The millwrights and steel erectors who buy our beam clamps keep asking for a 3-tonne hand chain hoist to go with them. They work in workshops and half-built sheds, dusty and damp, usually without power, and lift a pump or a beam a few times a day. Pull the hand chain one way and the load goes up, pull the other way and it comes down under control, let go and it stays put. I reckon on 3,000 a year, and I'd like the factory cost to be about €200 with both chains.

They want the trade's usual 15 ft size, so at least 4.5 m of hook travel. Beams are often low: fully raised, no more than 600 mm from hook to hook. One man has to raise the full load with at most 400 N on the hand chain. He also has to get the thing up a ladder, so aim for 25 kg complete. Both hooks must go over a 30 mm bar, which is what our clamps have, turn all the way round, and close by themselves so that a sling can't jump out.

On safety: the load chain must hold four times what it carries, even when its wire has worn by a tenth. We'll test every hoist at 125% of its load. By itself it must refuse to lift before anyone gets it to 160%. People will stand off to one side and pull at a slant, and sooner or later someone will run the chain right out with the load on. Neither may drop the load.

---

**How many strands carry the load**

Three tonnes is 29.4 kN, and 36.8 kN on test. I settle the load chain first, because everything else grows with it. Grade 100 chain breaks at about 1,000 MPa over its two wires. On a single strand, four times the load with a tenth of the wire worn away needs 9.6 mm wire, so 10 x 30 chain. Its smallest practical sheave, with four pockets, has a pitch radius of 40 mm and takes 1,160 N m.

With two falls and a bottom block, each strand carries 14.7 kN. That needs 6.8 mm, so I take 7.1 x 21 chain. Worn to 6.4 mm it still breaks at 64 kN, 4.4 times its load. A four-pocket sheave then has a pitch radius of 27.7 mm and takes 408 N m. The block costs headroom, but the gears carry about a third of the torque. I choose two falls.

**Keeping half the load out of the body**

The dead end of the chain could be pinned to the body, and the whole 29.4 kN would then pass through the body's plates. Instead I pin it to a forged yoke that also holds the top hook. The yoke hangs the body on a 22 mm pin, which carries the sheave's fall, 14.7 kN, and the body's own weight. The price is a body that doesn't hang straight. Empty, it leans about 10 degrees. Loaded, the pin, 63 mm from the sheave's axis, settles over a fall that runs 28 mm from that axis, and the body leans about 15 degrees the other way.

A cast housing would keep dust out better, but it needs a pattern and machining on several sides. The cost aim decides against it. I use two flat 5 mm plates, 40 mm apart, laser-cut from 42CrMo4 bought already tempered, then reamed and bored. Nothing is quenched after the holes are sized. Bought 6007 bearings with stop rings sit directly in the plates. Three stay bolts tie the plates together and carry the covers.

**Gearing for one man's arm**

At 400 N, with a sixth lost to friction, the hand chain must travel at least 89 times as far as the hook. The sheave draws 168 mm a turn, which lifts the hook 84 mm. A seven-pocket hand wheel passes 350 mm a turn. With 25:1 between them the ratio is 25 x 350 / 84 = 104. That means 282 N without losses, and I estimate 340 N with them.

One pair of gears would need a 7-tooth pinion and 175 teeth, 262 mm across at module 1.5, on a body about 175 mm wide. I use two stages, 7 to 45 and 9 to 35. The drive shaft runs through the hollow sheave, so the hand wheel sits on one side and the gears on the other. Two compound gears stand opposite each other and share the torque. Each loads the last gear with about 6.7 kN instead of 13.3, and their sideways pushes on the sheave cancel. Because 45 is five times 9, they are in time however they are put in. All the gears are 20MnCr5, hobbed and case-hardened.

**Holding, lowering and refusing**

A self-locking worm would hold the load, but it wastes more than half the effort, so the pull would pass 560 N. I use a screw brake. The hand wheel's hub runs on a three-start thread of 9 mm lead, and raising screws it against a ratchet faced with friction rings. When the chain is let go, the load turns the shaft back and tightens the stack, and two pawls hold the ratchet. With thread friction of 0.1, the thread needs 2.1 mm of effective lever. The facings, at a mean radius of 23.8 mm, give that down to a friction of 0.09. Lowering backs the hub off, and the sinking load tightens it again. A dog meets the check washer's arm after 60 degrees. They meet in rotation, so the brake can't jam open.

For overload, the hand wheel is gripped between two more of the same friction rings by three disc springs at 1.8 kN. At a friction of 0.3 that gives 2 x 1.78 kN x 23.8 mm x 0.3 = 25 N m. The rated lift needs about 19 N m. That is just over 130%. With the wheel cover off, a ring nut trims the slip to 140% on the test bed, and a tab washer locks it.

**Chains that are pulled badly**

Two rollers keep the load chain in the sheave and a stripper peels it out. A steel band 4 mm from the hand wheel's rim, less than the 5 mm wire, keeps the hand chain in. The band's mouths flare, and the cover's lower edges are rolled for a slanting pull. The slack end of the load chain is pinned to an anchor between the plates. Run right out, it takes a whole fall, and a man who keeps pulling adds the clutch's 140%, so 2.4 falls or 35 kN. With that load spread along the anchor's barrel, a 12 mm pin would see about 1,340 MPa in bending, and the load could drop. I make the pin 16 mm, which brings that to about 560 MPa; its 10 mm necks in the plates see as much, so it is hardened to yield at 900. The anchor's barrel is 23 mm across, and its walls carry about 270 MPa. Round the last link's screw the anchor is only 18 mm across, since a wider end would jam the next link; there it carries about 320. The screw through the last link sees about 1,370 MPa and has no room to grow, so it is tool steel, hardened to yield at about 1,500. It still needs a trial pull at 35 kN.

**Making it**

Hooks, yoke halves and block shells are drop-forged 42CrMo4. The hook's widest bend sees about 250 MPa at the rated load, before the rise that its curvature brings, so it is hardened and tempered. One forging serves as both block shells, and one friction ring serves in four places; both help the cost. The sheave is forged and the idler investment cast. The hand wheel is sand-cast iron. Covers are drawn from DC01 sheet, with sloping walls and generous radii. Stay bolts are cold headed. Chains, bearings, composite bushes, disc springs, nuts and clips are bought.

**Putting it together**

Stay bolts and pawl pins go into the wheel-side plate. The sheave with its bearings, the stripper, rollers and tail anchor are laid in, and the second plate closes them. Load gear, shaft and compound gears follow from the gear side. The yoke is bolted round the top hook and pinned in, and the gear cover holds that pin. Then come brake, brake cover, clutch, check washer, hand chain and wheel cover. Last, the block is built, the load chain reeved without twist and pinned at both ends, and the hoist is tested.

**Against the brief**

- 125% test: to be tested. Each sheave bearing carries 7.4 kN at the rating and 9.2 kN on test, against a static rating of 10.3. At the clutch's 140% that margin is gone.
- Hook travel: met, about 4.57 m against 4.5. The 461 links make 9.68 m; less about 0.28 m round the wheels and to the ends, that gives two falls of 4.70 m, of which 0.13 m is left when raised.
- Hook to hook: met, about 530 mm of the 600 allowed (224 above the sheave's axis as it hangs empty, 130 between the axes, 178 below the idler's).
- Pull of 400 N: to be tested; estimate 340 N.
- 25 kg: missed. It comes to about 30 kg, and the chains alone are 15 kg. It takes two people, or a rope up the ladder. I know no cheap way to shed a third of the rest: will the buyer take 30 kg?
- Hooks: met. About 38 mm is clear for the 30 mm bar with the latch held back; both hooks swivel fully, and sprung latches close them.
- Worn chain at four times its load: met, 4.4.
- Refusing before 160%: to be tested, set to 140%. The clutch springs follow 0.7 mm of ring wear.
- Staying put and lowering under control: to be tested.
- Slanting pull: to be tested. Chain run right out: to be tested, with a pull of 35 kN. The anchor's pin then sees about 560 of the 900 MPa at which it yields, and the last link's screw about 1,370 of 1,500. The sheave's bearings then carry up to 14.7 + 35.3 = 50 kN between them, 2.4 times their static rating, and will dent, so they must be replaced after such a pull; a test must show that they still hold the sheave, or a larger size is needed.
- Dust and damp: missed until the brake grips when soaked, and then to be tested. Only the ball bearings are sealed; the covers merely shield the rest, and the brake must stay dry. In a damp shed it won't, and the load could drop: before release the facings need a lining that grips at 0.15 even when soaked, and a test at 125% on a soaked brake. A rusty thread, at a friction of 0.2, needs 2.9 mm of lever and so 0.12 at the facings. The clutch shares these rings, so its slip must be checked with the new lining.
- €200: not costed; that needs quotes for 3,000 a year. Flat plates, bought bearings and shared parts serve it.

Two weak spots remain. Under load the slack strand brushes the lowest stay bolt with its own weight; the bolt must still move clear or get a hard sleeve. Both gear stages run at an estimated 1,800 MPa of contact stress, above the 1,500 or so that case-hardened teeth endure for good, and a broken tooth could drop the load. This stays open: before release their life must be worked out for a few lifts a day and borne out by a wear test, or the gears made wider.

The model doesn't yet have the new lining on its friction rings.

design.py (build123d, millimetres) builds the pieces and their assembly, and ends with product, the parts list, where each made piece names the folder of its shop programs. Its other words: bodies: what moves as one, the first standing still; joins: how the copies of a body hold; joints: a tree, each at 0 in the pose drawn; stops: copies that meet at the end of a range; couples: gears, screws, belts and cables; followers: pushed along until they touch; springs: their two ends; order: each copy with the way it comes from, and how far; show: about six seconds of the product at work; stands: false if it is held, hung or bolted down; mounted: what a wall, door or bench holds; in_place: wound, tied or threaded where it sits; carries: the load of its use; yearly: how many are made in a year; spec: the ratings, loads, sizes and flows of such a product; lead: screwed in along its way. Part 1 of 2:

FILE: design.py
"""Hand chain hoist, 3 t on two falls, with screw brake and overload clutch."""
from functools import cache, reduce
from math import acos, asin, atan2, cos, degrees, dist, hypot, pi, radians, sin, sqrt, tan

from build123d import *


RATED_N, LIFT = 29420, 4570
AXIS_HEIGHT = 1290
LEAN = 10  # unloaded, the body hangs askew under its hook

# Frame. Places are (right, up) from the sheave's axis, seen from the gear side.
GAP, PLATE_T = 40, 5
FACE = GAP / 2 + PLATE_T
SHIELD = [(0, -98, 22), (86, -47, 92), (88, 60, 15), (0, 89, 80)]  # corners with their radii; the left half is alike
STAYS = [(-72, 46), (72, 46), (0, -80)]
STAY_D, STAY_SEAT, STAY_COLLAR, STAY_THREAD, STAY_END = 10, 11, 13, 8, 13
M8_WASHER, M10_WASHER = (8.4, 16, 1.6), (10.5, 20, 2)
HOOK_PIN_AT, HOOK_PIN_D, HOOK_PIN_END = (12, 62), 22, 20
TAIL_PIN_AT, TAIL_PIN_D, TAIL_HOLE = (-53.5, -52), 16, 10.5
JOURNAL_D = 8  # ends of the rollers, and the tail pin's tip
ROLLERS, ROLLER_D, ROLLER_W, ROLLER_WAIST, ROLLER_COLLAR = [(-32, 32), (32, 32)], 22, 33, 10, 12
STRIPPER_TIP, STRIPPER_AT, STRIPPER_TAB = 17, 42, 10
PRESS, SNUG, PLAY, ROUGH_PLAY = 0.03, 0.02, 0.2, 0.7  # the last for faces left as cut, cast or forged

# Chains: wire, pitch, outside width
LOAD_CHAIN, HAND_CHAIN = (7.1, 21, 23.5), (5, 25, 17.5)
SHEAVE_POCKETS, IDLER_POCKETS, WHEEL_POCKETS = 4, 5, 7
# Flare of a pocket's ends where the link bears, flare above the knee, where it swings in and out, and play round the link
SHEAVE_FORM, IDLER_FORM, WHEEL_FORM = (52, 67, 0.8), (56, 60, 0.5), (38, 46, 1.3)
POCKET_KNEE, WALL_FLARE, LINK_PLAY = 2, 6, 0.5
DROP, LEAST_DROP = 391.5, 130  # from the sheave's axis down to the idler's: as it hangs, and fully raised
HAND_SWING = 0.7  # the hand chain hangs clear of the bottom hook
BLOCK_X, BLOCK_LEAN = 54, 2.5
LOAD_LINKS_CUT, HAND_LINKS_CUT = 461, 360  # as the chains are bought, for the full lift
LOAD_LINKS, HAND_LINKS = 169, 112  # their hanging loops are drawn 3.1 m shorter

# Load sheave and its bearings: bore, outside, width
SHEAVE_D, SHEAVE_W, SHEAVE_SHOULDER, SHEAVE_END, SHEAVE_BORE = 64, 31.4, 16.1, 54.5, 16
BALL_BEARING, INNER_RING_D, ABUTMENT_D = (35, 62, 14), 43.6, 42  # 6007 NR: static rating 10.3 kN, for 7.4 at the rated load
STOP_RING_AT, STOP_RING = 2.08, (59.6, 67.7, 1.7)
SHAFT_NEEDLES, AXLE_NEEDLES, BUSH, BUSH_FLANGE = (15, 21, 12), (20, 26, 16), (12, 14, 7), (17, 5.5)
BEARING_END = SHEAVE_SHOULDER + BALL_BEARING[2]
CIRCLIP_AT, CIRCLIP_GROOVE, CIRCLIP_W = 50.5, 33, 1.6  # DIN 471 35 x 1.5

# Gears: module, teeth, shift, tip diameter, pressure angle. The wheels take all the backlash, so that the pinions keep broad tips.
DRIVE_PINION, GEAR_WHEEL = (1.5, 7, 0.6, 14.6, 20), (1.5, 45, 0.125, 70.9, 20)
GEAR_PINION, LOAD_GEAR = (1.75, 9, 0.45, 20.25, 25), (1.75, 35, 0.475, 66.3, 25)
SPLINE_D, FLUTES, FLUTE_D, FLUTE_AT = 34.8, 10, 6, 18
COLLAR_AT, COLLAR_T, COLLAR_D, COLLAR_ROOM, NECK_D, NECK_L = 35, 2.5, 24, 24.5, 8.5, 6
CENTRES, BACKLASH = 40, 0.22
GEAR_AXES = [(-CENTRES, 0), (CENTRES, 0)]
LOAD_GEAR_W, WHEEL_AT, WHEEL_W, WHEEL_SEAT, TIMING_AT, TIMING_D = 27, 58, 10, 17.5, 24, 5
END_PLAY = 1  # it takes up the scatter in the drawn cover's depth
SUPPORT_AT, SUPPORT_T = WHEEL_AT + WHEEL_W + END_PLAY + 1, 5
FIRST_STAGE, SECOND_STAGE = GEAR_WHEEL[1] / DRIVE_PINION[1], LOAD_GEAR[1] / GEAR_PINION[1]  # 25:1, for 340 N of pull at the rated load

# Covers
GEAR_COVER_T, BULGE_FOOT, BULGE_TOP, BULGE_H = 2, (159, 100), (156.5, 78), 54
RECESS_H = SUPPORT_AT + SUPPORT_T + GEAR_COVER_T - FACE
NAMEPLATE, NAMEPLATE_T, RIVET_GRID, RIVET_D = (127, 53), 1, (76, 45), 2
COVER_T, COVER_DRAFT, RIM_GAP = 1.5, 1.5, 0.8
BRAKE_COVER_H, BRAKE_COVER_INSET, BRAKE_COVER_HOLE = 26, 2.5, 68
WHEEL_COVER_H, DOME_D, DOME_H = 69, 34, 11
LIP_AT, LIP_ANGLE, LIP, LIP_H = (43, -49), 38, (56, 12), 3
GUIDE_T, GUIDE_GAP, GUIDE_LEG, MOUTH_R, MOUTH_ANGLE = 2, 4, 3, 20, 40

# Brake and clutch; distances run from the load chain's plane toward the hand wheel
FRICTION_RING = (31, 64, 2.5)  # bore, outside, thickness
HUB_SEAT, HUB_FLATS, HUB_AT, BRAKE_AT, HUB_BOSS, SEAT_D = BEARING_END + 0.3, 12, 31.5, 36, 25, 30
RATCHET_AT, RATCHET_T = BRAKE_AT + FRICTION_RING[2], 4.7
CLUTCH_AT = RATCHET_AT + RATCHET_T + FRICTION_RING[2]
RATCHET_TEETH, RATCHET_ROOT, RATCHET_TIP = 24, 35, 39
PAWL_AT, PAWL_PIN_D, PAWL_PIN_SEAT, PAWL_PIN_BODY, PAWL_EYE = (44, 24), 7.5, 10, 12, 9
PAWL_WIRE, PAWL_COIL, PAWL_LEG = 1, 7, 12
BRAKE_THREAD, BRAKE_LEAD, BRAKE_PITCH, THREAD_ROOT, THREAD_TIP = 14, 9, 3, 0.25, 1.05  # ISO 2904 Tr14 x 9 (P3)
THREAD_AT, RELIEF, BACK_OFF = 56, 6, 60
HAND_WHEEL_AT, HAND_WHEEL_D, HAND_WHEEL_W, CUP_D, WEB_T = 72, 126, 34, 78, 7
WEB_AT = HAND_WHEEL_AT - HAND_WHEEL_W / 2
PRESSURE_AT, PRESSURE_T = WEB_AT + WEB_T + FRICTION_RING[2], 3.7
# Discs in series, each 3.1 high when free, press with 1.8 kN: the wheel slips at 140% of the rating, and lifts it until 0.7 is worn away
DISC_SPRING, DISC_SPRINGS, DISC_SPRING_H = (25.4, 50, 1.5), 3, 2.45
TAB_WASHER_AT, TAB_WASHER_T = PRESSURE_AT + PRESSURE_T + DISC_SPRINGS * DISC_SPRING_H, 1.25
CLUTCH_THREAD, CLUTCH_END, KEYWAY_W, KEYWAY_FLOOR = 25, 84.5, 5, 10  # for ISO 2982 KM5 and MB5
DOG_BORE, DOG_D, DOG_H = 16.8, 22.8, 6
CHECK_D, CHECK_T, CHECK_ARM, SQUARE, SQUARE_D = 16, 4, (12, 40), 8, 10.4  # the arm's radius and angle
STOP_AT, STOP_THREAD, SHAFT_END = CLUTCH_END + BRAKE_LEAD * BACK_OFF / 360 + 1, 8, 102
CASTLE_SLOT, SPLIT_PIN_D = 8, 2
SPLIT_PIN_AT = STOP_AT + CHECK_T + CASTLE_SLOT

# Hooks. The origin is the middle of the seat; each rib is inner edge, outer edge, thickness.
HOOK_RIBS = [((13.5, 78), (-13.5, 78), 27), ((13.5, 70), (-13.5, 70), 27), ((13, 59), (-15, 63), 27), ((8, 47), (-21, 56), 27),
             ((-5, 33), (-31, 51), 28), ((-19, 19), (-50, 39), 29), ((-27, 2), (-68, 6), 30), ((-23, -14), (-58, -33), 30),
             ((-12, -24), (-30, -57), 30), ((3, -27), (7, -62), 29), ((20, -20), (40, -43), 26), ((31, -6), (53, -18), 22),
             ((39, 9), (56, 2), 17), ((48, 20), (59, 13), 13), ((54, 25), (62, 19), 10), ((59, 26), (61.5, 24), 4)]
SHANK_D, HEAD_D, HEAD_AT, HEAD_H, SEAT_WALL = 25, 36, 91, 10, 10
SHANK_FILLET, SHANK_FOOT = 2, 26.4
LATCH_AT, LUG_R, LUG_T, LATCH_SCREW = (21, 58), 6, 4, 4
LATCH_L, LATCH_ANGLE, LATCH_OPEN, LATCH_W, LATCH_CHEEK = 52, -73.4, 51, 18, 1.8
LATCH_WIRE, LATCH_COIL, LATCH_LEGS, LATCH_SPREAD, WEB_SLOPE = 1.1, 5, (14, 12), 33.5, 14
LATCH_SLEEVE = (4.3, 8, 5)
DRAFT = 7

# Top yoke, from the hook pin
YOKE = [(-20, -26, 18), (50, -5, 20), (102, -7, 16), (79, 49, 10), (14, 49, 20), (-18, 40, 11), (-14, 18, 15)]
YOKE_SCREWS, CHAIN_PIN_AT, CHAIN_PIN_D, SWIVEL_AT = [(-4, 33), (70, 39)], (77, 10), 9, (34, 49)
FLANGE_T, BOSS_D, BOSS_L, PIN_BOSS_R, CHAIN_BOSS_R, CHAIN_BOSS_H = 10, 48, 27, 17, 14, 18
YOKE_BORE = HOOK_PIN_D + 0.5  # it hangs loose on the pin, since its halves are drilled and hardened apart

# Bottom block, from the axle
SHELL_R, CHEEK_R, CHEEK_AT, CHEEK_T, SKIRT_AT, BLOCK_FOOT = 51, 45, 16.5, 7, -3, 70
SKIRT_LIP = 3
BLOCK_SCREWS, SCREW_HOLE = [(-30.5, -58), (30.5, -58)], 9
EAR = [(46, -69, 10), (35, -44, 8), (38, -25, 0)]
IDLER_D, IDLER_W, AXLE_SPIGOT, AXLE_THREAD, AXLE_BOSS_R = 76, 32.2, 14, 10, 17
AXLE_FACE = CHEEK_AT + CHEEK_T

# Tail anchor: it takes 2.4 falls' load, 35 kN, when the chain is paid right out and the man keeps pulling
ANCHOR_L, ANCHOR_W, ANCHOR_R, BARREL_R, ANCHOR_SWING, TAIL_THREAD = 25, 20, 9, 11.5, -10, 5  # a wider end would jam the last links
ANCHOR_BORE = TAIL_PIN_D + 0.5  # loose on its pin, since both may bow in hardening

FOOT = (Align.CENTER, Align.CENTER, Align.MIN)


def radial(radius, angle, centre=(0, 0)):
    return centre[0] + radius * cos(radians(angle)), centre[1] + radius * sin(radians(angle))


def turned(*points):
    """A half section of (radius, z) or (radius, z, fillet) points, revolved about Z."""
    with BuildPart() as part:
        with BuildSketch(Plane.XZ):
            add(rounded([(*point, 0)[:3] for point in points]))
        revolve(axis=Axis.Z)
    return part.part


def stepped(start, steps, ends=0.5):
    """Half section of a shaft with chamfered ends; each step is (diameter, z of its end), and a cone adds its diameter there."""
    points, z = [], start
    for d, end, *cone in steps:
        points, z = points + [(d / 2, z), ([d, *cone][-1] / 2, end)], end
    first, last = points[0][0], points[-1][0]
    return [(0, start), (first - ends, start), (first, start + ends), *dict.fromkeys(points[1:-1]), (last, z - ends), (last - ends, z), (0, z)]


def ring(bore, outside, width):
    return turned((bore / 2, 0), (outside / 2, 0), (outside / 2, width), (bore / 2, width))


def rounded(corners):
    """An outline from (x, y, radius) corners."""
    with BuildSketch() as outline:
        Polygon(*[c[:2] for c in corners], align=None)
        for x, y, radius in corners:
            if radius:
                fillet(outline.vertices().sort_by_distance((x, y, 0))[0], radius)
    return outline.sketch


def mirrored(half):
    return half + [(-x, y, radius) for x, y, radius in half[::-1] if x]


def shield(inset=0):
    with BuildSketch() as outline:
        add(rounded(mirrored(SHIELD)))
        if inset:
            offset(amount=-inset)
    return outline.sketch


def flatted(d, across_x, across_y, play=0):
    """Section of a shaft with flats."""
    with BuildSketch() as outline:
        Circle((d + play) / 2)
        Rectangle(across_x + play, across_y + play, mode=Mode.INTERSECT)
    return outline.face()


def teeth(module, count, shift, tip_d, angle, backlash=0, root_play=0):
    """Outline of an involute gear with a tooth on +X."""
    pressure = radians(angle)
    base, root = module * count / 2 * cos(pressure), module * (count / 2 - 1.25 + shift) + root_play
    half = (pi / 2 + 2 * shift * tan(pressure) - backlash / module) / count + tan(pressure) - pressure
    low = max(base, root)
    radii = [low + (tip_d / 2 - low) * (k / 4) ** 2 for k in range(5)]
    flank = [(r, degrees(half - tan(acos(base / r)) + acos(base / r))) for r in radii]
    foot, land, pitch = flank[0][1], flank[-1][1], 360 / count
    tooth = [Edge.make_circle(tip_d / 2, start_angle=-land, end_angle=land), Edge.make_circle(root, start_angle=foot, end_angle=pitch - foot)]
    for side in (-1, 1):
        tooth.append(Edge.make_spline([Vector(radial(r, side * a)) for r, a in flank]))
        if root < base:
            tooth.append(Edge.make_line(radial(root, side * foot), radial(base, side * foot)))
    return Face(Wire.combine([edge.rotate(Axis.Z, k * pitch) for k in range(count) for edge in tooth], tol=1e-6)[0])


# ---- Frame

def side_plate(holes):
    with BuildPart() as plate:
        with BuildSketch():
            add(shield())
            with Locations((0, -STRIPPER_AT)):
                Rectangle(PLATE_T + ROUGH_PLAY, STRIPPER_TAB + ROUGH_PLAY, mode=Mode.SUBTRACT)
        extrude(amount=PLATE_T)
        for d, places in holes:
            with Locations(places):
                Hole(d / 2)
    return plate.part


PAWL_PLACES = [Rot(Z=turn) * Pos(PAWL_AT) for turn in (-30, 150)]  # seen from the wheel side
PAWL_PINS = [(-place.position.X, place.position.Y) for place in PAWL_PLACES]
SPRING_HOLES = [(-p.X, p.Y) for p in [(place * Pos(PAWL_LEG + 2, -PAWL_COIL)).position for place in PAWL_PLACES]]
PLATE_HOLES = [(BALL_BEARING[1], [(0, 0)]), (JOURNAL_D, ROLLERS), (TAIL_HOLE, [TAIL_PIN_AT])]  # housing seat 6007 NR, one plate wide
GEAR_PLATE_HOLES = PLATE_HOLES + [(STAY_D, STAYS), (HOOK_PIN_D, [HOOK_PIN_AT]), (BUSH[1], GEAR_AXES)]
WHEEL_PLATE_HOLES = PLATE_HOLES + [(STAY_SEAT, STAYS), (HOOK_PIN_END, [HOOK_PIN_AT]), (PAWL_PIN_SEAT, PAWL_PINS), (1.4, SPRING_HOLES)]


def make_gear_plate():
    return side_plate(GEAR_PLATE_HOLES)


def make_wheel_plate():
    return side_plate(WHEEL_PLATE_HOLES)


STAY_BACK = FACE + WHEEL_COVER_H - COVER_T - 1.5
STAY_STEPS = [(STAY_THREAD, -STAY_BACK), (STAY_D - 0.1, -FACE), (STAY_SEAT + 0.08, -GAP / 2), (STAY_COLLAR, GAP / 2),
              (STAY_D - 0.1, FACE + GEAR_COVER_T - 0.5), (STAY_THREAD, FACE + GEAR_COVER_T + STAY_END)]
STAY_START = -FACE - WHEEL_COVER_H - STAY_END


def make_stay_bolt():
    """Its knurled seat is pressed into the wheel-side plate, and its nuts clamp both plates to its collar."""
    return turned(*stepped(STAY_START, STAY_STEPS, ends=0.8))


INSIDE, JOURNAL = GAP / 2 - ROUGH_PLAY, JOURNAL_D - 2 * PLAY
HOOK_PIN = stepped(-FACE, [(HOOK_PIN_END - PLAY, -GAP / 2), (HOOK_PIN_D - PLAY, FACE - PLAY), (HOOK_PIN_END - PLAY, FACE + GEAR_COVER_T + 0.5)])
TAIL_JOURNAL = TAIL_HOLE - 2 * PLAY
TAIL_PIN = stepped(-FACE + PLAY, [(TAIL_JOURNAL, -INSIDE), (TAIL_PIN_D, INSIDE), (TAIL_JOURNAL, FACE - PLAY), (JOURNAL, FACE + GEAR_COVER_T + 1)])
ROLLER = stepped(-FACE + PLAY, [(JOURNAL, -INSIDE), (ROLLER_COLLAR, -ROLLER_W / 2), (ROLLER_D, -5), (ROLLER_WAIST, 5),
                                (ROLLER_D, ROLLER_W / 2), (ROLLER_COLLAR, INSIDE), (JOURNAL, FACE - PLAY)])


def make_hook_pin():
    """Trapped between the wheel-side plate and the gear cover."""
    return turned(*HOOK_PIN)


def make_tail_pin():
    return turned(*TAIL_PIN)


def make_guide_roller():
    return turned(*ROLLER)


def make_stripper():
    """Its tabs sit in both plates, and its tongue reaches into the sheave's groove."""
    half = [(INSIDE, -9, 1), (INSIDE, -STRIPPER_TAB / 2, 0), (FACE - PLAY, -STRIPPER_TAB / 2, 1), (FACE - PLAY, STRIPPER_TAB / 2, 1),
            (INSIDE, STRIPPER_TAB / 2, 0), (INSIDE, 7, 1), (3.5, 7, 1), (3.5, STRIPPER_AT - STRIPPER_TIP, 2)]
    with BuildPart() as stripper:
        extrude(rounded(mirrored(half)), PLATE_T)
    return stripper.part


def make_tail_anchor(drilled=True):
    with BuildPart() as anchor:
        with BuildSketch():
            with Locations((0, -ANCHOR_L / 2)):
                SlotCenterToCenter(ANCHOR_L, 2 * ANCHOR_R, rotation=90)
        extrude(amount=ANCHOR_W / 2, both=True)
        fillet(anchor.edges().filter_by(Plane.XY), 1)
        with Locations((0, -ANCHOR_L)):
            Box(3 * ANCHOR_R, LOAD_CHAIN[2] + 4, LOAD_CHAIN[0] + ROUGH_PLAY, mode=Mode.SUBTRACT)
        Cylinder(BARREL_R, 2 * INSIDE)
        if drilled:
            Hole(ANCHOR_BORE / 2)
            with Locations((0, -ANCHOR_L)):
                Hole(CHAIN_PIN_D / 2)
    return anchor.part


# ---- Covers

@cache
def bulge(wall):
    """The gear cover's outer form on a slab, or the form that lies a wall's thickness inside it."""
    with BuildPart() as form:
        for (length, width), z in ((BULGE_FOOT, GEAR_COVER_T), (BULGE_TOP, BULGE_H)):
            with BuildSketch(Plane.XY.offset(z - wall)):
                SlotOverall(length - 1.9 * wall, width - 1.6 * wall)
        loft(ruled=True)
        fillet(form.edges().group_by(Axis.Z)[-1], 8 - wall)
        with BuildSketch(Plane.XY.offset(GEAR_COVER_T - wall)):
            Rectangle(320, 320)
        extrude(amount=-20)
        fillet(form.faces().filter_by(Plane.XY).sort_by(Axis.Z)[1].inner_wires()[0].edges(), 4 + wall)
        with BuildSketch(Plane.XY.offset(RECESS_H - wall)):
            SlotOverall(NAMEPLATE[0] + 2 + 0.8 * wall, NAMEPLATE[1] + 2 + 0.8 * wall)
        extrude(amount=4, taper=-45, mode=Mode.SUBTRACT)
        floor, rim = form.faces().filter_by(Plane.XY).sort_by(Axis.Z)[-2:]
        fillet(floor.edges() + rim.inner_wires()[0].edges(), 3)
    return form.part


GEAR_COVER_HOLES = [(HOOK_PIN_END + 0.5, [HOOK_PIN_AT]), (JOURNAL_D + 2, [TAIL_PIN_AT]), (BUSH[1] + 2, GEAR_AXES)]  # the last lie under the nameplate
RIVETS = [(x * RIVET_GRID[0] / 2, y * RIVET_GRID[1] / 2) for x in (-1, 1) for y in (-1, 1)]


def make_gear_cover():
    with BuildPart() as cover:
        add(bulge(0))
        add(bulge(GEAR_COVER_T), mode=Mode.SUBTRACT)
        extrude(shield(), BULGE_H + 1, both=True, mode=Mode.INTERSECT)
        for d, places in GEAR_COVER_HOLES + [(STAY_D, STAYS), (RIVET_D + 0.1, RIVETS)]:
            with Locations(places):
                Hole(d / 2)
    return cover.part


def make_nameplate():
    with BuildPart() as plate:
        with BuildSketch():
            SlotOverall(*NAMEPLATE)
        extrude(amount=NAMEPLATE_T)
        with Locations(RIVETS):
            Hole((RIVET_D + 0.1) / 2)
    return plate.part


def make_support_plate():
    """Spot-welded into the gear cover, then reamed in one jig with the cover's stay holes; it carries the outer gear journals."""
    with BuildPart() as plate:
        with BuildSketch():
            SlotCenterToCenter(2 * CENTRES, 32)
        extrude(amount=SUPPORT_T)
        with GridLocations(2 * CENTRES, 0, 2, 1):
            Hole(BUSH[1] / 2)
    return plate.part


def pan(inset, height, wall):
    """A drawn shield-shaped form: its outside, or what lies a wall's thickness inside."""
    with BuildPart() as form:
        extrude(shield(inset + wall), height - wall, taper=COVER_DRAFT)
        fillet(form.edges().group_by(Axis.Z)[-1], 3 * COVER_T - wall)
    return form.part


def make_brake_cover():
    with BuildPart() as cover:
        add(pan(BRAKE_COVER_INSET, BRAKE_COVER_H, 0))
        add(pan(BRAKE_COVER_INSET, BRAKE_COVER_H, COVER_T), mode=Mode.SUBTRACT)
        split(bisect_by=Plane.XY.offset(RIM_GAP))
        Hole(BRAKE_COVER_HOLE / 2)
        with Locations(STAYS):
            Hole((STAY_D + ROUGH_PLAY) / 2)
    return cover.part


def hood(wall):
    with BuildPart() as form:
        add(pan(0, WHEEL_COVER_H, wall))
        top = DOME_D / 2 - 0.2 * wall
        with Locations((0, 0, WHEEL_COVER_H - wall)):
            Cone(top + 3 * DOME_H, top, DOME_H, align=FOOT)  # room for the castle nut
        fillet(form.edges(Select.LAST).filter_by(GeomType.CIRCLE), 10)
        with BuildSketch(Plane.XY.offset(WHEEL_COVER_H - wall)):
            with Locations(LIP_AT):
                SlotOverall(LIP[0] - 0.7 * wall, LIP[1] - 0.7 * wall, rotation=LIP_ANGLE)
            mirror(about=Plane.YZ)
        extrude(amount=LIP_H, taper=50)  # trimmed along their crests, these beads are the rolled lips that a slanting chain runs on
        foot, *_, crest = form.edges(Select.LAST).filter_by(lambda edge: edge.center().Y < 0 and edge.center().Z > WHEEL_COVER_H - wall - 0.01).group_by(Axis.Z)
        fillet(foot + crest, 3)
    return form.part


WHEEL_COVER_TRIM = [(-95, 95, 0), (-95, 10, 0), (-76, 10, 0), (-76, -23, 25), (-13, -72, 6), (-7, -88, 5)]


def make_wheel_cover():
    """A hood over the wheel, open at both lower sides for the hand chain."""
    with BuildPart() as cover:
        add(hood(0))
        add(hood(COVER_T), mode=Mode.SUBTRACT)
        extrude(Pos(Z=RIM_GAP) * rounded(mirrored(WHEEL_COVER_TRIM)), 2 * WHEEL_COVER_H, mode=Mode.INTERSECT)
        with Locations((-86, 19, 30), (86, 19, 30)):
            Box(20, 20, WHEEL_COVER_H, align=FOOT, mode=Mode.SUBTRACT)  # leaves a lip over the brake cover
        with Locations(STAYS):
            Hole((STAY_THREAD + ROUGH_PLAY) / 2)
    return cover.part


GUIDE_R, GUIDE_AT = HAND_WHEEL_D / 2 + GUIDE_GAP, FACE + BRAKE_COVER_H + 1.5
GUIDE_W = FACE + WHEEL_COVER_H - COVER_T - GUIDE_AT


def make_chain_guide():
    """A band welded into the wheel cover, nearer to the rim than the hand chain's wire is thick; its ends flare."""
    middle = GUIDE_R + GUIDE_T / 2
    with BuildPart() as guide:
        with BuildLine() as path:
            CenterArc((0, 0), middle, 0, 180)
            Line((middle, 0), (middle, -GUIDE_LEG))
            CenterArc((GUIDE_R + GUIDE_T + MOUTH_R, -GUIDE_LEG), MOUTH_R + GUIDE_T / 2, 180, MOUTH_ANGLE)
            mirror(path.edges().sort_by(Axis.Y)[:2], Plane.YZ)
        with BuildSketch(Plane(path.wire() @ 0, x_dir=(0, 0, 1), z_dir=path.wire() % 0)):
            Rectangle(GUIDE_W, GUIDE_T, align=(Align.MIN, Align.CENTER))
        sweep(path=path.wire())
    return guide.part


SPACER_TUBE = (11, 14)
SPACER, INNER_SPACER = (*SPACER_TUBE, WHEEL_COVER_H - COVER_T - BRAKE_COVER_H), (*SPACER_TUBE, BRAKE_COVER_H - COVER_T)


def make_spacer():
    return ring(*SPACER)


def make_inner_spacer():
    return ring(*INNER_SPACER)


# ---- Chain wheels

def pitch_radius(chain, pockets):
    """Of the circle through the joints between the links."""
    wire, pitch, _ = chain
    return hypot(pitch / sin(pi / 2 / pockets), wire / cos(pi / 2 / pockets)) / 2


def pocket(chain, pockets, form, rim_d):
    """Room for one flat link, open toward +X; its ends flare so that the link swings in and out."""
    (wire, pitch, width), (flare, tip_flare, play) = chain, form
    floor = sqrt(pitch_radius(chain, pockets) ** 2 - (pitch + wire) ** 2 / 4) - wire / 2 - PLAY
    length = pitch + wire + wire * tan(radians(45 - flare / 2)) + 2 * play
    with BuildPart() as room:
        for rise in (0, POCKET_KNEE, rim_d / 2 + 2 - floor):
            spread = min(rise, POCKET_KNEE) * tan(radians(flare)) + max(rise - POCKET_KNEE, 0) * tan(radians(tip_flare))
            with BuildSketch(Plane.YZ.offset(floor + rise)):
                SlotOverall(length + 2 * spread, width + 2 * play + 2 * rise * tan(radians(WALL_FLARE)))
        loft(ruled=True)
    return room.part


def groove(chain, pockets):
    """Root diameter and width of the groove for the upright links."""
    wire, pitch, width = chain
    return int(sqrt(4 * pitch_radius(chain, pockets) ** 2 - (pitch - wire) ** 2) - width - 2 * LINK_PLAY), round(wire + 2)


def chain_wheel(chain, pockets, form, rim_d, width):
    root_d, groove_w = groove(chain, pockets)
    with BuildPart() as wheel:
        Cylinder(rim_d / 2, width)
        with BuildSketch(Plane.XZ), Locations((rim_d / 2 + 1, 0)):
            SlotOverall(rim_d + 2 - root_d, groove_w)
        revolve(axis=Axis.Z, mode=Mode.SUBTRACT)
        room = pocket(chain, pockets, form, rim_d)
        with PolarLocations(0, pockets, start_angle=180 / pockets):
            add(room, mode=Mode.SUBTRACT)
    return wheel.part


SHEAVE_STEPS = [(BALL_BEARING[0] + 0.01, -SHEAVE_SHOULDER), (ABUTMENT_D, SHEAVE_SHOULDER), (BALL_BEARING[0] + 0.01, BEARING_END)]  # shaft seats 6007
NEEDLE_SEAT_D, NEEDLE_SEAT = SHAFT_NEEDLES[1] - SNUG, SHAFT_NEEDLES[2] + 0.5  # N6, for HK1512
SHEAVE_SEATS = [-BEARING_END, COLLAR_AT - NEEDLE_SEAT]


def spline(play=0):
    with BuildSketch() as outline:
        Circle(SPLINE_D / 2 + play)
        with PolarLocations(FLUTE_AT, FLUTES):
            Circle(FLUTE_D / 2 - play, mode=Mode.SUBTRACT)
    return outline.face()


def make_load_sheave():
    with BuildPart() as sheave:
        add(turned(*stepped(-BEARING_END, SHEAVE_STEPS, ends=(SHEAVE_STEPS[0][0] - SPLINE_D) / 2)))
        Cylinder(SHEAVE_D / 2, SHEAVE_W, mode=Mode.SUBTRACT)
        add(chain_wheel(LOAD_CHAIN, SHEAVE_POCKETS, SHEAVE_FORM, SHEAVE_D, SHEAVE_W))
        extrude(Pos(Z=BEARING_END) * spline(), SHEAVE_END - BEARING_END)
        add(Pos(Z=CIRCLIP_AT) * ring(CIRCLIP_GROOVE, SHEAVE_D, CIRCLIP_W), mode=Mode.SUBTRACT)
        with Locations((0, 0, SHEAVE_END)):
            CounterBoreHole(SHEAVE_BORE / 2, COLLAR_ROOM / 2, SHEAVE_END - COLLAR_AT)
        with Locations([(0, 0, z) for z in SHEAVE_SEATS]):
            Cylinder(NEEDLE_SEAT_D / 2, NEEDLE_SEAT, align=FOOT, mode=Mode.SUBTRACT)
    return sheave.part


def make_idler():
    with BuildPart() as idler:
        add(chain_wheel(LOAD_CHAIN, IDLER_POCKETS, IDLER_FORM, IDLER_D, IDLER_W))
        Hole((AXLE_NEEDLES[1] - PRESS) / 2)  # seat for HN2016
    return idler.part


def make_hand_wheel():
    with BuildPart() as wheel:
        add(chain_wheel(HAND_CHAIN, WHEEL_POCKETS, WHEEL_FORM, HAND_WHEEL_D, HAND_WHEEL_W))
        with Locations((0, 0, HAND_WHEEL_W / 2)):
            CounterBoreHole(SEAT_D / 2, CUP_D / 2, HAND_WHEEL_W - WEB_T)
    return wheel.part


# ---- Gear train

SCREW_ROOT, NUT_BORE, NUT_ROOT = BRAKE_THREAD - BRAKE_PITCH - 2 * THREAD_ROOT, BRAKE_THREAD - BRAKE_PITCH, BRAKE_THREAD + 2 * THREAD_ROOT
SQUARE_END = STOP_AT + CHECK_T - PLAY
SCREW_STEPS = [(STOP_THREAD, -SQUARE_END - 2.2), (6.2, -SQUARE_END), (SQUARE_D, -STOP_AT), (BRAKE_THREAD, -THREAD_AT - RELIEF)]
# A cone leads the shaft through the needles; the neck tapers under the hob's run-out
SHAFT_STEPS = [(SCREW_ROOT - 0.3, -THREAD_AT), (BRAKE_THREAD, 1.5 - THREAD_AT, SHAFT_NEEDLES[0]), (SHAFT_NEEDLES[0], COLLAR_AT),
               (COLLAR_D, COLLAR_AT + COLLAR_T), (DRIVE_PINION[3], WHEEL_AT - NECK_L, NECK_D), (NECK_D, WHEEL_AT)]
HUB_SECTION, CHECK_SECTION = (SHAFT_NEEDLES[0], HUB_FLATS, COLLAR_D), (SQUARE_D, SQUARE, SQUARE)


def brake_grooves(root_d, depth, start, end):
    """The three starts of the brake thread; they widen outward from the root, or inward if the depth is negative."""
    half, mouth = THREAD_TIP / 2, THREAD_TIP / 2 + abs(depth) * tan(radians(15))
    with BuildPart() as turn:
        with BuildSketch(Plane.XZ), Locations((root_d / 2, 0)):
            Polygon((0, -half), (depth, -mouth), (depth, mouth), (0, half), align=None)
        sweep(path=Edge.make_helix(BRAKE_LEAD, BRAKE_LEAD, root_d / 2), is_frenet=True)
    return [Pos(Z=k * BRAKE_PITCH) * turn.part for k in range(int((start - BRAKE_LEAD) // BRAKE_PITCH), int(end // BRAKE_PITCH) + 2)]


def make_pinion_shaft():
    """Two flats run on over the thread; they key the brake hub, and their ends take its thrust. A square keys the check washer."""
    grooves = brake_grooves(SCREW_ROOT, 2, -STOP_AT, -THREAD_AT - RELIEF)
    with BuildPart() as shaft:
        add(turned(*stepped(-SHAFT_END, SCREW_STEPS, ends=1)))
        for turn in grooves:
            add(turn, mode=Mode.SUBTRACT)
        add(turned(*stepped(-STOP_AT + 1, [*SHAFT_STEPS[:-1], (NECK_D, WHEEL_AT + 1)])))
        extrude(Pos(Z=WHEEL_AT) * teeth(*DRIVE_PINION), WHEEL_W)
        for (_, *across), shoulder, end in ((HUB_SECTION, HUB_SEAT, STOP_AT), (CHECK_SECTION, STOP_AT, SQUARE_END)):
            with BuildSketch(Plane.XY.offset(-shoulder)):
                Circle(COLLAR_D)
                Rectangle(*across, mode=Mode.SUBTRACT)
            extrude(amount=shoulder - end, mode=Mode.SUBTRACT)
        with Locations(Plane.YZ.shift_origin((0, 0, -SPLIT_PIN_AT))):
            Hole(SPLIT_PIN_D / 2)
    return shaft.part


GEAR_RECESS_D, SPLINE_PLAY, PINION_AT = 47, 0.08, GAP / 2 + 2 * PLAY
PINION_STEPS = [(BUSH[0] - 0.07, FACE + BUSH_FLANGE[1] + PLAY), (GEAR_PINION[3], WHEEL_AT),
                (WHEEL_SEAT - 0.1, WHEEL_AT + WHEEL_W), (BUSH[0] - 0.04, SUPPORT_AT + SUPPORT_T)]
GEAR_BUSH = [(BUSH[1] + PRESS, FACE), (BUSH_FLANGE[0], FACE + BUSH_FLANGE[1])]


def make_gear_bush():
    """Its narrow flange stands beside the sheave's bearing, and keeps the pinion off it."""
    with BuildPart() as bush:
        for start, (d, end) in zip((GAP / 2, FACE), GEAR_BUSH):
            add(Pos(Z=start) * ring(BUSH[0], d, end - start))
    return bush.part


def pinion_teeth(tip_d, **more):
    module, count, shift, _, angle = GEAR_PINION
    return teeth(module, count, shift, tip_d, angle, **more)


def make_gear_pinion():
    """Its teeth are topped at one end to make a spline; the wheel sits on it between the full teeth and the outer bush."""
    with BuildPart() as pinion:
        add(turned(*stepped(PINION_AT, PINION_STEPS)))
        extrude(pinion_teeth(GEAR_PINION[3] + 0.1), SUPPORT_AT + SUPPORT_T, mode=Mode.INTERSECT)
    return pinion.part


def wheel_bore():
    return pinion_teeth(WHEEL_SEAT, backlash=-0.1, root_play=0.55)


def make_gear_wheel():
    """With five teeth to each of its pinion's, it is in time on every spline and in every mesh. Broach and hob locate on the small hole."""
    with BuildPart() as wheel:
        extrude(teeth(*GEAR_WHEEL, BACKLASH), WHEEL_W)
        extrude(wheel_bore(), WHEEL_W, mode=Mode.SUBTRACT)
        with Locations((TIMING_AT, 0)):
            Hole(TIMING_D / 2)
    return wheel.part


def make_load_gear():
    with BuildPart() as gear:
        Cylinder(ABUTMENT_D / 2, 1, align=FOOT)  # bears on the inner ring only
        extrude(Pos(Z=1) * teeth(*LOAD_GEAR, BACKLASH), LOAD_GEAR_W - 1)
        extrude(spline(SPLINE_PLAY), LOAD_GEAR_W, mode=Mode.SUBTRACT)
        with Locations((0, 0, CIRCLIP_AT - BEARING_END)):
            Cylinder(GEAR_RECESS_D / 2, LOAD_GEAR_W, align=FOOT, mode=Mode.SUBTRACT)
    return gear.part


# ---- Brake and clutch

BOSS_END = CLUTCH_AT - 1.5  # room for the facings to wear
BRAKE_HUB = stepped(HUB_SEAT, [(28, HUB_AT), (FRICTION_RING[1], BRAKE_AT), (HUB_BOSS - 0.15, BOSS_END)], ends=0.3)
CLUTCH_HUB = stepped(CLUTCH_AT, [(FRICTION_RING[1], WEB_AT - FRICTION_RING[2]), (SEAT_D - 0.08, PRESSURE_AT - 1), (CLUTCH_THREAD, CLUTCH_END - 1),
                                 (CLUTCH_THREAD, CLUTCH_END, DOG_D), (DOG_D, CLUTCH_END + DOG_H)])
PILOT_D, PILOT_END = SHAFT_NEEDLES[0] + 0.1, THREAD_AT + 7
RATCHET_BUSH = (HUB_BOSS, SEAT_D + 0.05, RATCHET_T)  # pressed in flush


def hub_bore():
    return flatted(*HUB_SECTION, 2 * SNUG)


def make_brake_hub():
    with BuildPart() as hub:
        add(turned(*BRAKE_HUB))
        extrude(hub_bore(), BOSS_END, mode=Mode.SUBTRACT)
    return hub.part


def make_clutch_hub():
    """Half a ring on its end is the dog that meets the check washer."""
    grooves = brake_grooves(NUT_ROOT, -2, PILOT_END, CLUTCH_END)
    with BuildPart() as hub:
        add(turned(*CLUTCH_HUB))
        with Locations((0, 0, CLUTCH_END + DOG_H)):
            CounterBoreHole(NUT_BORE / 2, DOG_BORE / 2, DOG_H)
            Box(DOG_D, 2 * DOG_D, DOG_H, align=(Align.MIN, Align.CENTER, Align.MAX), mode=Mode.SUBTRACT)
        Cylinder(PILOT_D / 2, PILOT_END, align=FOOT, mode=Mode.SUBTRACT)
        for turn in grooves:
            add(turn, mode=Mode.SUBTRACT)
        with BuildSketch(Plane.YZ.offset(KEYWAY_FLOOR)):
            with Locations((0, CLUTCH_END)):
                SlotCenterToCenter(2 * (CLUTCH_END - PRESSURE_AT + 1), KEYWAY_W, rotation=90)
        extrude(amount=SEAT_D / 2, mode=Mode.SUBTRACT)
    return hub.part


def make_check_washer():
    """Its arm stops the clutch hub in rotation, so the brake cannot jam open. The square and the three starts set the back-off in steps of 30 degrees."""
    reach, width = CHECK_ARM
    with BuildPart() as washer:
        with BuildSketch():
            Circle(CHECK_D / 2)
            Polygon((0, 0), radial(reach, BACK_OFF - 90), radial(reach, BACK_OFF - 90 + width), align=None)
            add(flatted(*CHECK_SECTION, PLAY), mode=Mode.SUBTRACT)
        extrude(amount=CHECK_T)
    return washer.part


def make_friction_ring():
    return ring(*FRICTION_RING)


def make_ratchet_bush():
    return ring(*RATCHET_BUSH)


def make_ratchet():
    with BuildPart() as ratchet:
        with BuildSketch():
            tooth = [(RATCHET_TIP, -1.5), (RATCHET_TIP, 0), (RATCHET_ROOT, 0)]
            Polygon(*[radial(r, a + k * 360 / RATCHET_TEETH) for k in range(RATCHET_TEETH) for r, a in tooth], align=None)
        extrude(amount=RATCHET_T)
        Hole(SEAT_D / 2)
    return ratchet.part


def make_pawl():
    """Its pivot lies outside the tooth's line of force, so the load draws it in."""
    x, y = RATCHET_ROOT + 0.5 - PAWL_AT[0], -PAWL_AT[1]
    back = PAWL_COIL - PAWL_WIRE / 2  # the spring's leg bears here
    with BuildPart() as pawl:
        with BuildSketch():
            Circle(PAWL_EYE)
            Polygon((x, y), (x + 5, y), (back, -17), (back, 0), (-3, 0), (-3, -13), align=None)
        extrude(amount=PLATE_T)
        Hole(PAWL_PIN_D / 2)
    return pawl.part


CLIP_AT = RATCHET_AT + PLATE_T + PLAY
PAWL_PIN_STEPS = [(PAWL_PIN_SEAT - 0.05, FACE), (PAWL_PIN_BODY, RATCHET_AT - 0.1), (PAWL_PIN_D - PLAY, CLIP_AT),
                  (6, CLIP_AT + 0.75), (PAWL_PIN_D - PLAY, CLIP_AT + 3)]  # groove for DIN 6799 6
RIVET_HEAD = (13, 1.5)


def make_pawl_pin():
    """Riveted over inside the wheel-side plate."""
    return turned(*stepped(GAP / 2 - RIVET_HEAD[1], [(RIVET_HEAD[0], GAP / 2), *PAWL_PIN_STEPS]))


def wire_along(path, d):
    with BuildPart() as wire:
        with BuildSketch(Plane(path @ 0, z_dir=path % 0)):
            Circle(d / 2)
        sweep(path=path, is_frenet=False)
    return wire.part


def leg_way(coil, end):
    """A torsion spring's legs leave its coil at right angles to the axis."""
    x, y, _ = (coil % end) * (1 if end else -1)
    return Vector(x, y).normalized()


PAWL_TURNS, PAWL_COIL_PITCH, PAWL_TOES = 5.75, 1.4, (4.5, 6.5)


def pawl_spring_path():
    """One toe stands in the plate, the other behind the pawl."""
    with BuildLine() as path:
        coil = Rot(Z=-90) * Edge.make_helix(PAWL_COIL_PITCH, PAWL_TURNS * PAWL_COIL_PITCH, PAWL_COIL, lefthand=True)
        add(coil)
        for end, way, toe in ((0, -1, PAWL_TOES[0]), (1, 1, PAWL_TOES[1])):
            along, up = leg_way(coil, end), Vector(0, 0, way)
            leg = Line(coil @ end, coil @ end + along * PAWL_LEG)
            knee = TangentArc(leg @ 1, leg @ 1 + 2 * (along + up), tangent=along)
            Line(knee @ 1, knee @ 1 + up * toe)
    return path.wire()


def make_pawl_spring():
    return wire_along(pawl_spring_path(), PAWL_WIRE)


def keyed_ring(outside, play):
    """Outline of a ring whose tongue runs in the clutch hub's keyway."""
    with BuildSketch() as outline:
        Circle(outside / 2)
        Circle(CLUTCH_THREAD / 2 + play / 2, mode=Mode.SUBTRACT)
        with Locations((KEYWAY_FLOOR + 0.4, 0)):
            Rectangle(4, KEYWAY_W - play, align=(Align.MIN, Align.CENTER))
    return outline.sketch


def make_pressure_ring():
    with BuildPart() as pressure_ring:
        extrude(keyed_ring(FRICTION_RING[1], ROUGH_PLAY), PRESSURE_T)
    return pressure_ring.part


# ---- Hooks, yoke and block

def hook_rib(inner, outer, thickness, fullness):
    """A forged section: round at fullness 0, flat-sided and thicker toward the seat at 1."""
    middle, half = (Vector(inner) + Vector(outer)) / 2, (Vector(inner) - Vector(outer)) / 2
    points = []
    for angle in range(0, 181, 30):
        c, s = radial(1, angle)
        swell = 1 + 0.09 * fullness * (2 * c * s) ** 2
        points.append(middle + half * c * swell + Vector(0, 0, thickness / 2 * s * swell * (1 + 0.15 * fullness * c)))
    ways = [(Vector(0, 0, side) - half.normalized() * tan(radians(DRAFT))) * points[1].Z for side in (1, -1)]
    upper = Edge.make_spline(points, ways, parameters=list(range(7)), scale=False)
    lower = Edge.make_spline([Vector(p.X, p.Y, -p.Z) for p in points[::-1]], [Vector(-w.X, -w.Y, w.Z) for w in ways[::-1]], parameters=list(range(7)), scale=False)
    return Wire([upper, lower])


@cache
def hook_forging():
    with BuildPart() as hook:
        add(Solid.make_loft([hook_rib(*rib, min(max(k - 1, 0) / 3, 1)) for k, rib in enumerate(HOOK_RIBS)]))
        with BuildSketch():
            SlotCenterPoint((LATCH_AT[0] - LUG_R, LATCH_AT[1]), LATCH_AT, 2 * LUG_R)
        extrude(amount=LUG_T / 2, both=True, taper=DRAFT)
    return hook.part


SHOULDER_AT = HOOK_RIBS[0][0][1]
SHANK = stepped(SHOULDER_AT - 2, [(SHANK_FOOT, SHOULDER_AT + 0.4), (SHANK_FOOT, SHOULDER_AT + 1.2, SHANK_D), (SHANK_D, HEAD_AT), (HEAD_D, HEAD_AT + HEAD_H)], ends=1)


def make_hook():
    with BuildPart() as hook:
        add(hook_forging())
        add(turned(*[(r, z, SHANK_FILLET * (2 * r == SHANK_D)) for r, z in SHANK]), rotation=(-90, 0, 0))
        with Locations(LATCH_AT):
            Hole((LATCH_SCREW + PLAY) / 2)
    return hook.part


FORK_W = LATCH_W - 2 * LATCH_CHEEK


def make_latch(drilled=True):
    """Along +X from its pivot; a fork with a sloping web behind the spring."""
    web = [(x, (LATCH_COIL + LATCH_WIRE / 2) / cos(radians(WEB_SLOPE)) - x * tan(radians(WEB_SLOPE))) for x in (16, 8)]
    with BuildPart() as fork:
        with BuildSketch():
            Polygon((-9, -9), (16, -9), *web, (8, 9), (-9, 9), align=None)
        extrude(amount=FORK_W / 2, both=True)
        fillet(fork.edges(), 0.6)
    with BuildPart() as latch:
        with BuildSketch():
            add(rounded([(-7, -7, 6), (18, -3.5, 40), (LATCH_L + 2, -2, 1.9), (LATCH_L + 2, 2, 1.9), (-7, 7, 6)]))
        extrude(amount=LATCH_W, both=True)
        half = LATCH_W / 2
        with BuildSketch(Plane.XZ):
            Polygon((-8, -half), (20, -half), (27, -5), (LATCH_L + 3, -4), (LATCH_L + 3, 4), (27, 5), (20, half), (-8, half), align=None)
        extrude(amount=LATCH_W, both=True, mode=Mode.INTERSECT)
        add(fork.part, mode=Mode.SUBTRACT)
        if drilled:
            Hole((LATCH_SCREW + PLAY) / 2)
    return latch.part


LATCH_TURNS, LATCH_COIL_PITCH, BRIDGE_R = 3.5 - LATCH_SPREAD / 360, 1.15, (LUG_T + LATCH_WIRE) / 2 + 0.1
LATCH_PRELOAD = 30  # degrees: the two coils shut the latch with 135 N mm


def latch_spring_path():
    """A coil on each side of the lug; the bridge between them lies on the hook's neck, and both free legs on the latch's web."""
    rise = LATCH_TURNS * LATCH_COIL_PITCH
    with BuildLine() as path:
        coil = Pos(Z=-BRIDGE_R - rise) * Rot(Z=90 - WEB_SLOPE) * Edge.make_helix(LATCH_COIL_PITCH, rise, LATCH_COIL)
        add(coil)
        Line(coil @ 0 + leg_way(coil, 0) * LATCH_LEGS[0], coil @ 0)
        leg = Line(coil @ 1, coil @ 1 + leg_way(coil, 1) * LATCH_LEGS[1])
        mirror(about=Plane.XY)
        TangentArc(leg @ 1, leg @ 1 + Vector(0, 0, 2 * BRIDGE_R), tangent=leg % 1)
    return path.wire()


def make_latch_spring():
    return wire_along(latch_spring_path(), LATCH_WIRE)


def swivel_boss():
    """Half a drum along -Y from the face where the hook's shank comes out."""
    with BuildPart() as boss:
        with BuildSketch(Plane.YZ):
            Trapezoid(BOSS_L + BOSS_D * tan(radians(DRAFT)) / 2, BOSS_D, 90 - DRAFT, align=(Align.MAX, Align.MIN))
        extrude(amount=BOSS_D, both=True)
        Cylinder(BOSS_D / 2, 3 * BOSS_L, rotation=(90, 0, 0), mode=Mode.INTERSECT)
        fillet(boss.edges().filter_by(GeomType.ELLIPSE), 3)
    return boss.part


SEAT_BORE, SEAT_ROOM, SEAT_DEPTH = SHANK_D + 0.5, HEAD_D + 1, SEAT_WALL + HEAD_H + 1


def swivel_seat():
    return Rot(X=90) * turned((0, -5), (SEAT_BORE / 2, -5), (SEAT_BORE / 2, SEAT_WALL - SHANK_FILLET), (SEAT_BORE / 2 + SHANK_FILLET, SEAT_WALL),
                              (SEAT_ROOM / 2, SEAT_WALL), (SEAT_ROOM / 2, SEAT_DEPTH), (0, SEAT_DEPTH))


def pad(outline, height):
    """A forged pad with draft and a round edge."""
    with BuildPart() as part:
        extrude(outline, height, taper=DRAFT)
        fillet(part.edges().group_by(Axis.Z)[-1], 2)
    return part.part


def blend(forging, boss, radius=2):
    """The forging with a boss run into it."""
    with BuildPart() as both:
        add(forging)
        add(boss)
        fillet([edge for edge in new_edges(forging, boss, combined=both.part) if (edge @ 0.5).Z > 1], radius)
    return both.part


@cache
def yoke_forging():
    with BuildSketch(Pos(-1, -1)) as pin_boss:
        Circle(PIN_BOSS_R)
    with BuildSketch(Pos(CHAIN_PIN_AT)) as chain_boss:
        Circle(CHAIN_BOSS_R)
    bosses = pad(pin_boss.sketch, INSIDE), pad(chain_boss.sketch, CHAIN_BOSS_H), Pos(SWIVEL_AT) * Pos(Y=0.5) * swivel_boss()
    return reduce(blend, bosses, pad(rounded(YOKE), FLANGE_T))


LINK_ROOMS = [(0, 29, 4.25), (18, 18, 12.5)]  # below the chain pin, width, depth: for the first two links
LINK_AIM = -93  # the fall swings freely from its unloaded lean to its line under load


@cache
def make_front_yoke():
    with BuildPart() as yoke:
        add(yoke_forging())
        add(Pos(SWIVEL_AT) * swivel_seat(), mode=Mode.SUBTRACT)
        for below, width, depth in LINK_ROOMS:
            with BuildSketch():
                SlotCenterPoint(radial(below + 20, LINK_AIM, CHAIN_PIN_AT), radial(below, LINK_AIM, CHAIN_PIN_AT), width)
            extrude(amount=depth, mode=Mode.SUBTRACT)
        Hole(YOKE_BORE / 2)
        with Locations(CHAIN_PIN_AT, *YOKE_SCREWS):
            Hole(CHAIN_PIN_D / 2)
    return yoke.part


def make_rear_yoke():
    return mirror(make_front_yoke(), Plane.YZ)


PIN_SHANK, PIN_HEAD_H, PIN_KEY, PIN_SOCKET = CHAIN_PIN_D - PLAY, 4, 5, 2.5
# Where the tip lies, then thread, shank and head. The tail screw's nut seats on its shoulder.
CHAIN_PIN = -CHAIN_BOSS_H - 12, [(8, -CHAIN_BOSS_H + 3), (PIN_SHANK, CHAIN_BOSS_H), (16, CHAIN_BOSS_H + PIN_HEAD_H)]
CHAIN_PIN_HOLE_AT, TAIL_NUT_AT = -CHAIN_BOSS_H - CASTLE_SLOT, -ANCHOR_W / 2 - PLAY
TAIL_SCREW = TAIL_NUT_AT - 9, [(TAIL_THREAD, TAIL_NUT_AT), (PIN_SHANK, ANCHOR_W / 2), (12, ANCHOR_W / 2 + PIN_HEAD_H)]


def headed_pin(tip, steps, socket):
    with BuildPart() as pin:
        add(turned(*stepped(tip, steps, ends=1)))
        if socket:
            with BuildSketch(Plane.XY.offset(steps[-1][1])):
                RegularPolygon(PIN_KEY / 2, 6, major_radius=False)  # for a key, against the lock nut
            extrude(amount=-PIN_SOCKET, mode=Mode.SUBTRACT)
    return pin.part


def make_chain_pin():
    """Its head is plain; a castle nut and a split pin keep it in."""
    with BuildPart() as pin:
        add(headed_pin(*CHAIN_PIN, socket=False))
        with Locations(Plane.YZ.shift_origin((0, 0, CHAIN_PIN_HOLE_AT))):
            Hole(SPLIT_PIN_D / 2)
    return pin.part


def make_tail_screw():
    return headed_pin(*TAIL_SCREW, socket=True)


def shell_outside():
    with BuildPart() as shell:
        with BuildSketch(Plane.XZ):
            add(rounded([(0, 0, 0), (SHELL_R, 0, 0), (CHEEK_R, AXLE_FACE, 4), (30, AXLE_FACE, 2), (28, AXLE_FACE + 3, 2),
                         (17, AXLE_FACE + 3, 2), (14, AXLE_FACE, 2), (0, AXLE_FACE, 0)]))
        revolve(axis=Axis.Z)
        for side in (-1, 1):  # a lip thickens the skirt's edge where each fall comes out
            for z, r in ((0, SKIRT_LIP), (CHEEK_AT, SKIRT_LIP / 2)):
                wall = SHELL_R - (SHELL_R - CHEEK_R + SKIRT_LIP / 2) * z / AXLE_FACE
                with BuildSketch(Plane.XY.offset(z)), Locations((side * (wall - 1), SKIRT_AT - r - 0.5)):
                    Circle(r)
            loft()
        add(blend(pad(rounded(mirrored(EAR)), FLANGE_T), Pos(Y=-BLOCK_FOOT - 0.5) * Rot(Z=180) * swivel_boss()))
    return shell.part

def shell_inside(stock=0):
    """Room for the idler, with a boss for the axle's shoulder; above the skirt it is open for the falls."""
    floor = CHEEK_AT + 1
    with BuildPart() as room:
        with BuildSketch(Plane.XZ):
            add(rounded([(0, 0, 0), (SHELL_R - 4, 0, 0), (SHELL_R - 5, 5, 6), (IDLER_D / 2 + 2, floor, 2), (0, floor, 0)]))
        revolve(axis=Axis.Z)
        with BuildSketch(Plane.YZ):
            Polygon((SKIRT_AT, 0), (SHELL_R + 5, 0), (SHELL_R + 5, floor), (SKIRT_AT + 2, floor), align=None)
        extrude(amount=SHELL_R + 5, both=True)
        with Locations((0, 0, CHEEK_AT - stock)):
            Cone(AXLE_BOSS_R - 2 * stock, AXLE_BOSS_R + 4, 2 + stock, align=FOOT, mode=Mode.SUBTRACT)
    return room.part


def make_block_shell():
    with BuildPart() as shell:
        add(shell_outside())
        add(shell_inside(), mode=Mode.SUBTRACT)
        add(Pos(Y=-BLOCK_FOOT) * Rot(Z=180) * swivel_seat(), mode=Mode.SUBTRACT)
        Hole(AXLE_SPIGOT / 2)
        with Locations(BLOCK_SCREWS):
            Hole(SCREW_HOLE / 2)
    return shell.part


AXLE_END, RACE_D = AXLE_FACE + 15, AXLE_NEEDLES[0]
AXLE_STEPS = [(AXLE_THREAD, -AXLE_FACE + 1), (AXLE_SPIGOT - PLAY, -CHEEK_AT), (RACE_D - 1, 1.2 - CHEEK_AT, RACE_D), (RACE_D, CHEEK_AT - 1.2),
              (RACE_D, CHEEK_AT, RACE_D - 1), (AXLE_SPIGOT - PLAY, AXLE_FACE - 1), (AXLE_THREAD, AXLE_END)]  # cones lead it through the needles


def make_axle():
    return turned(*stepped(-AXLE_END, AXLE_STEPS, ends=1))


# ---- Bought parts. Balls, needles and seals are drawn as plain rings

def make_link(chain):
    """Along X, lying in the XY plane."""
    wire, pitch, width = chain
    with BuildSketch() as middle:
        SlotOverall(pitch + wire, width - wire)
    return wire_along(middle.wire(), wire - 0.04)


def make_lock_nut(d):
    flats, hexagon, height = {4: (7, 3.2, 5), 5: (8, 4.7, 6.2), 8: (13, 6.8, 9.2), 10: (16, 8.4, 11.4)}[d]
    r = flats / 2
    with BuildPart() as nut:
        with BuildSketch():
            RegularPolygon(r, 6, major_radius=False)
        extrude(amount=height)
        add(turned((d / 2, 0), (r - 0.1, 0), (1.2 * r, 0.15 * r), (1.2 * r, hexagon - 0.15 * r), (0.94 * r, hexagon), (0.8 * r, height), (d / 2, height)), mode=Mode.INTERSECT)
    return nut.part


def make_cap_screw(d, length):
    head, key = {4: (7, 3), 8: (13, 6)}[d]
    with BuildPart() as screw:
        add(turned(*stepped(-length, [(d, 0), (head, d)])))
        with BuildSketch(Plane.XY.offset(d)):
            RegularPolygon(key / 2, 6, major_radius=False)
        extrude(amount=-0.55 * d, mode=Mode.SUBTRACT)
    return screw.part


def make_inner_ring():
    return ring(BALL_BEARING[0], INNER_RING_D, BALL_BEARING[2])


def make_outer_ring():
    with BuildPart() as outer:
        add(ring(INNER_RING_D + PLAY, *BALL_BEARING[1:]))
        add(Pos(Z=STOP_RING_AT) * ring(*STOP_RING))  # ISO 464
    return outer.part


def make_needle_cup(bore, outside, width):
    with BuildPart() as cup:
        add(ring(bore + 0.8, outside, width))
        add(Pos(Z=1) * ring(bore, outside - 2, width - 2), mode=Mode.SUBTRACT)
    return cup.part


def make_needles(bore, outside, width):
    return Pos(Z=1.1) * ring(bore + 0.02, outside - 2.04, width - 2.2)


def make_bush():
    with BuildPart() as bush:
        add(Pos(Z=1 - BUSH[2]) * ring(*BUSH))
        add(ring(BUSH[0], 20, 1))
    return bush.part


def make_circlip():
    with BuildPart() as clip:
        with BuildSketch():
            with Locations((0, 0.7)):
                Circle(CIRCLIP_GROOVE / 2 + 2.8)
            Circle(CIRCLIP_GROOVE / 2, mode=Mode.SUBTRACT)
            Rectangle(4.2, CIRCLIP_GROOVE, align=(Align.CENTER, Align.MAX), mode=Mode.SUBTRACT)
        extrude(amount=1.5)
    return clip.part


def make_e_clip():
    with BuildPart() as clip:
        add(ring(6, 12, 0.7))
        Box(12, 5.2, 2, align=(Align.MIN, Align.CENTER, Align.CENTER), mode=Mode.SUBTRACT)
    return clip.part
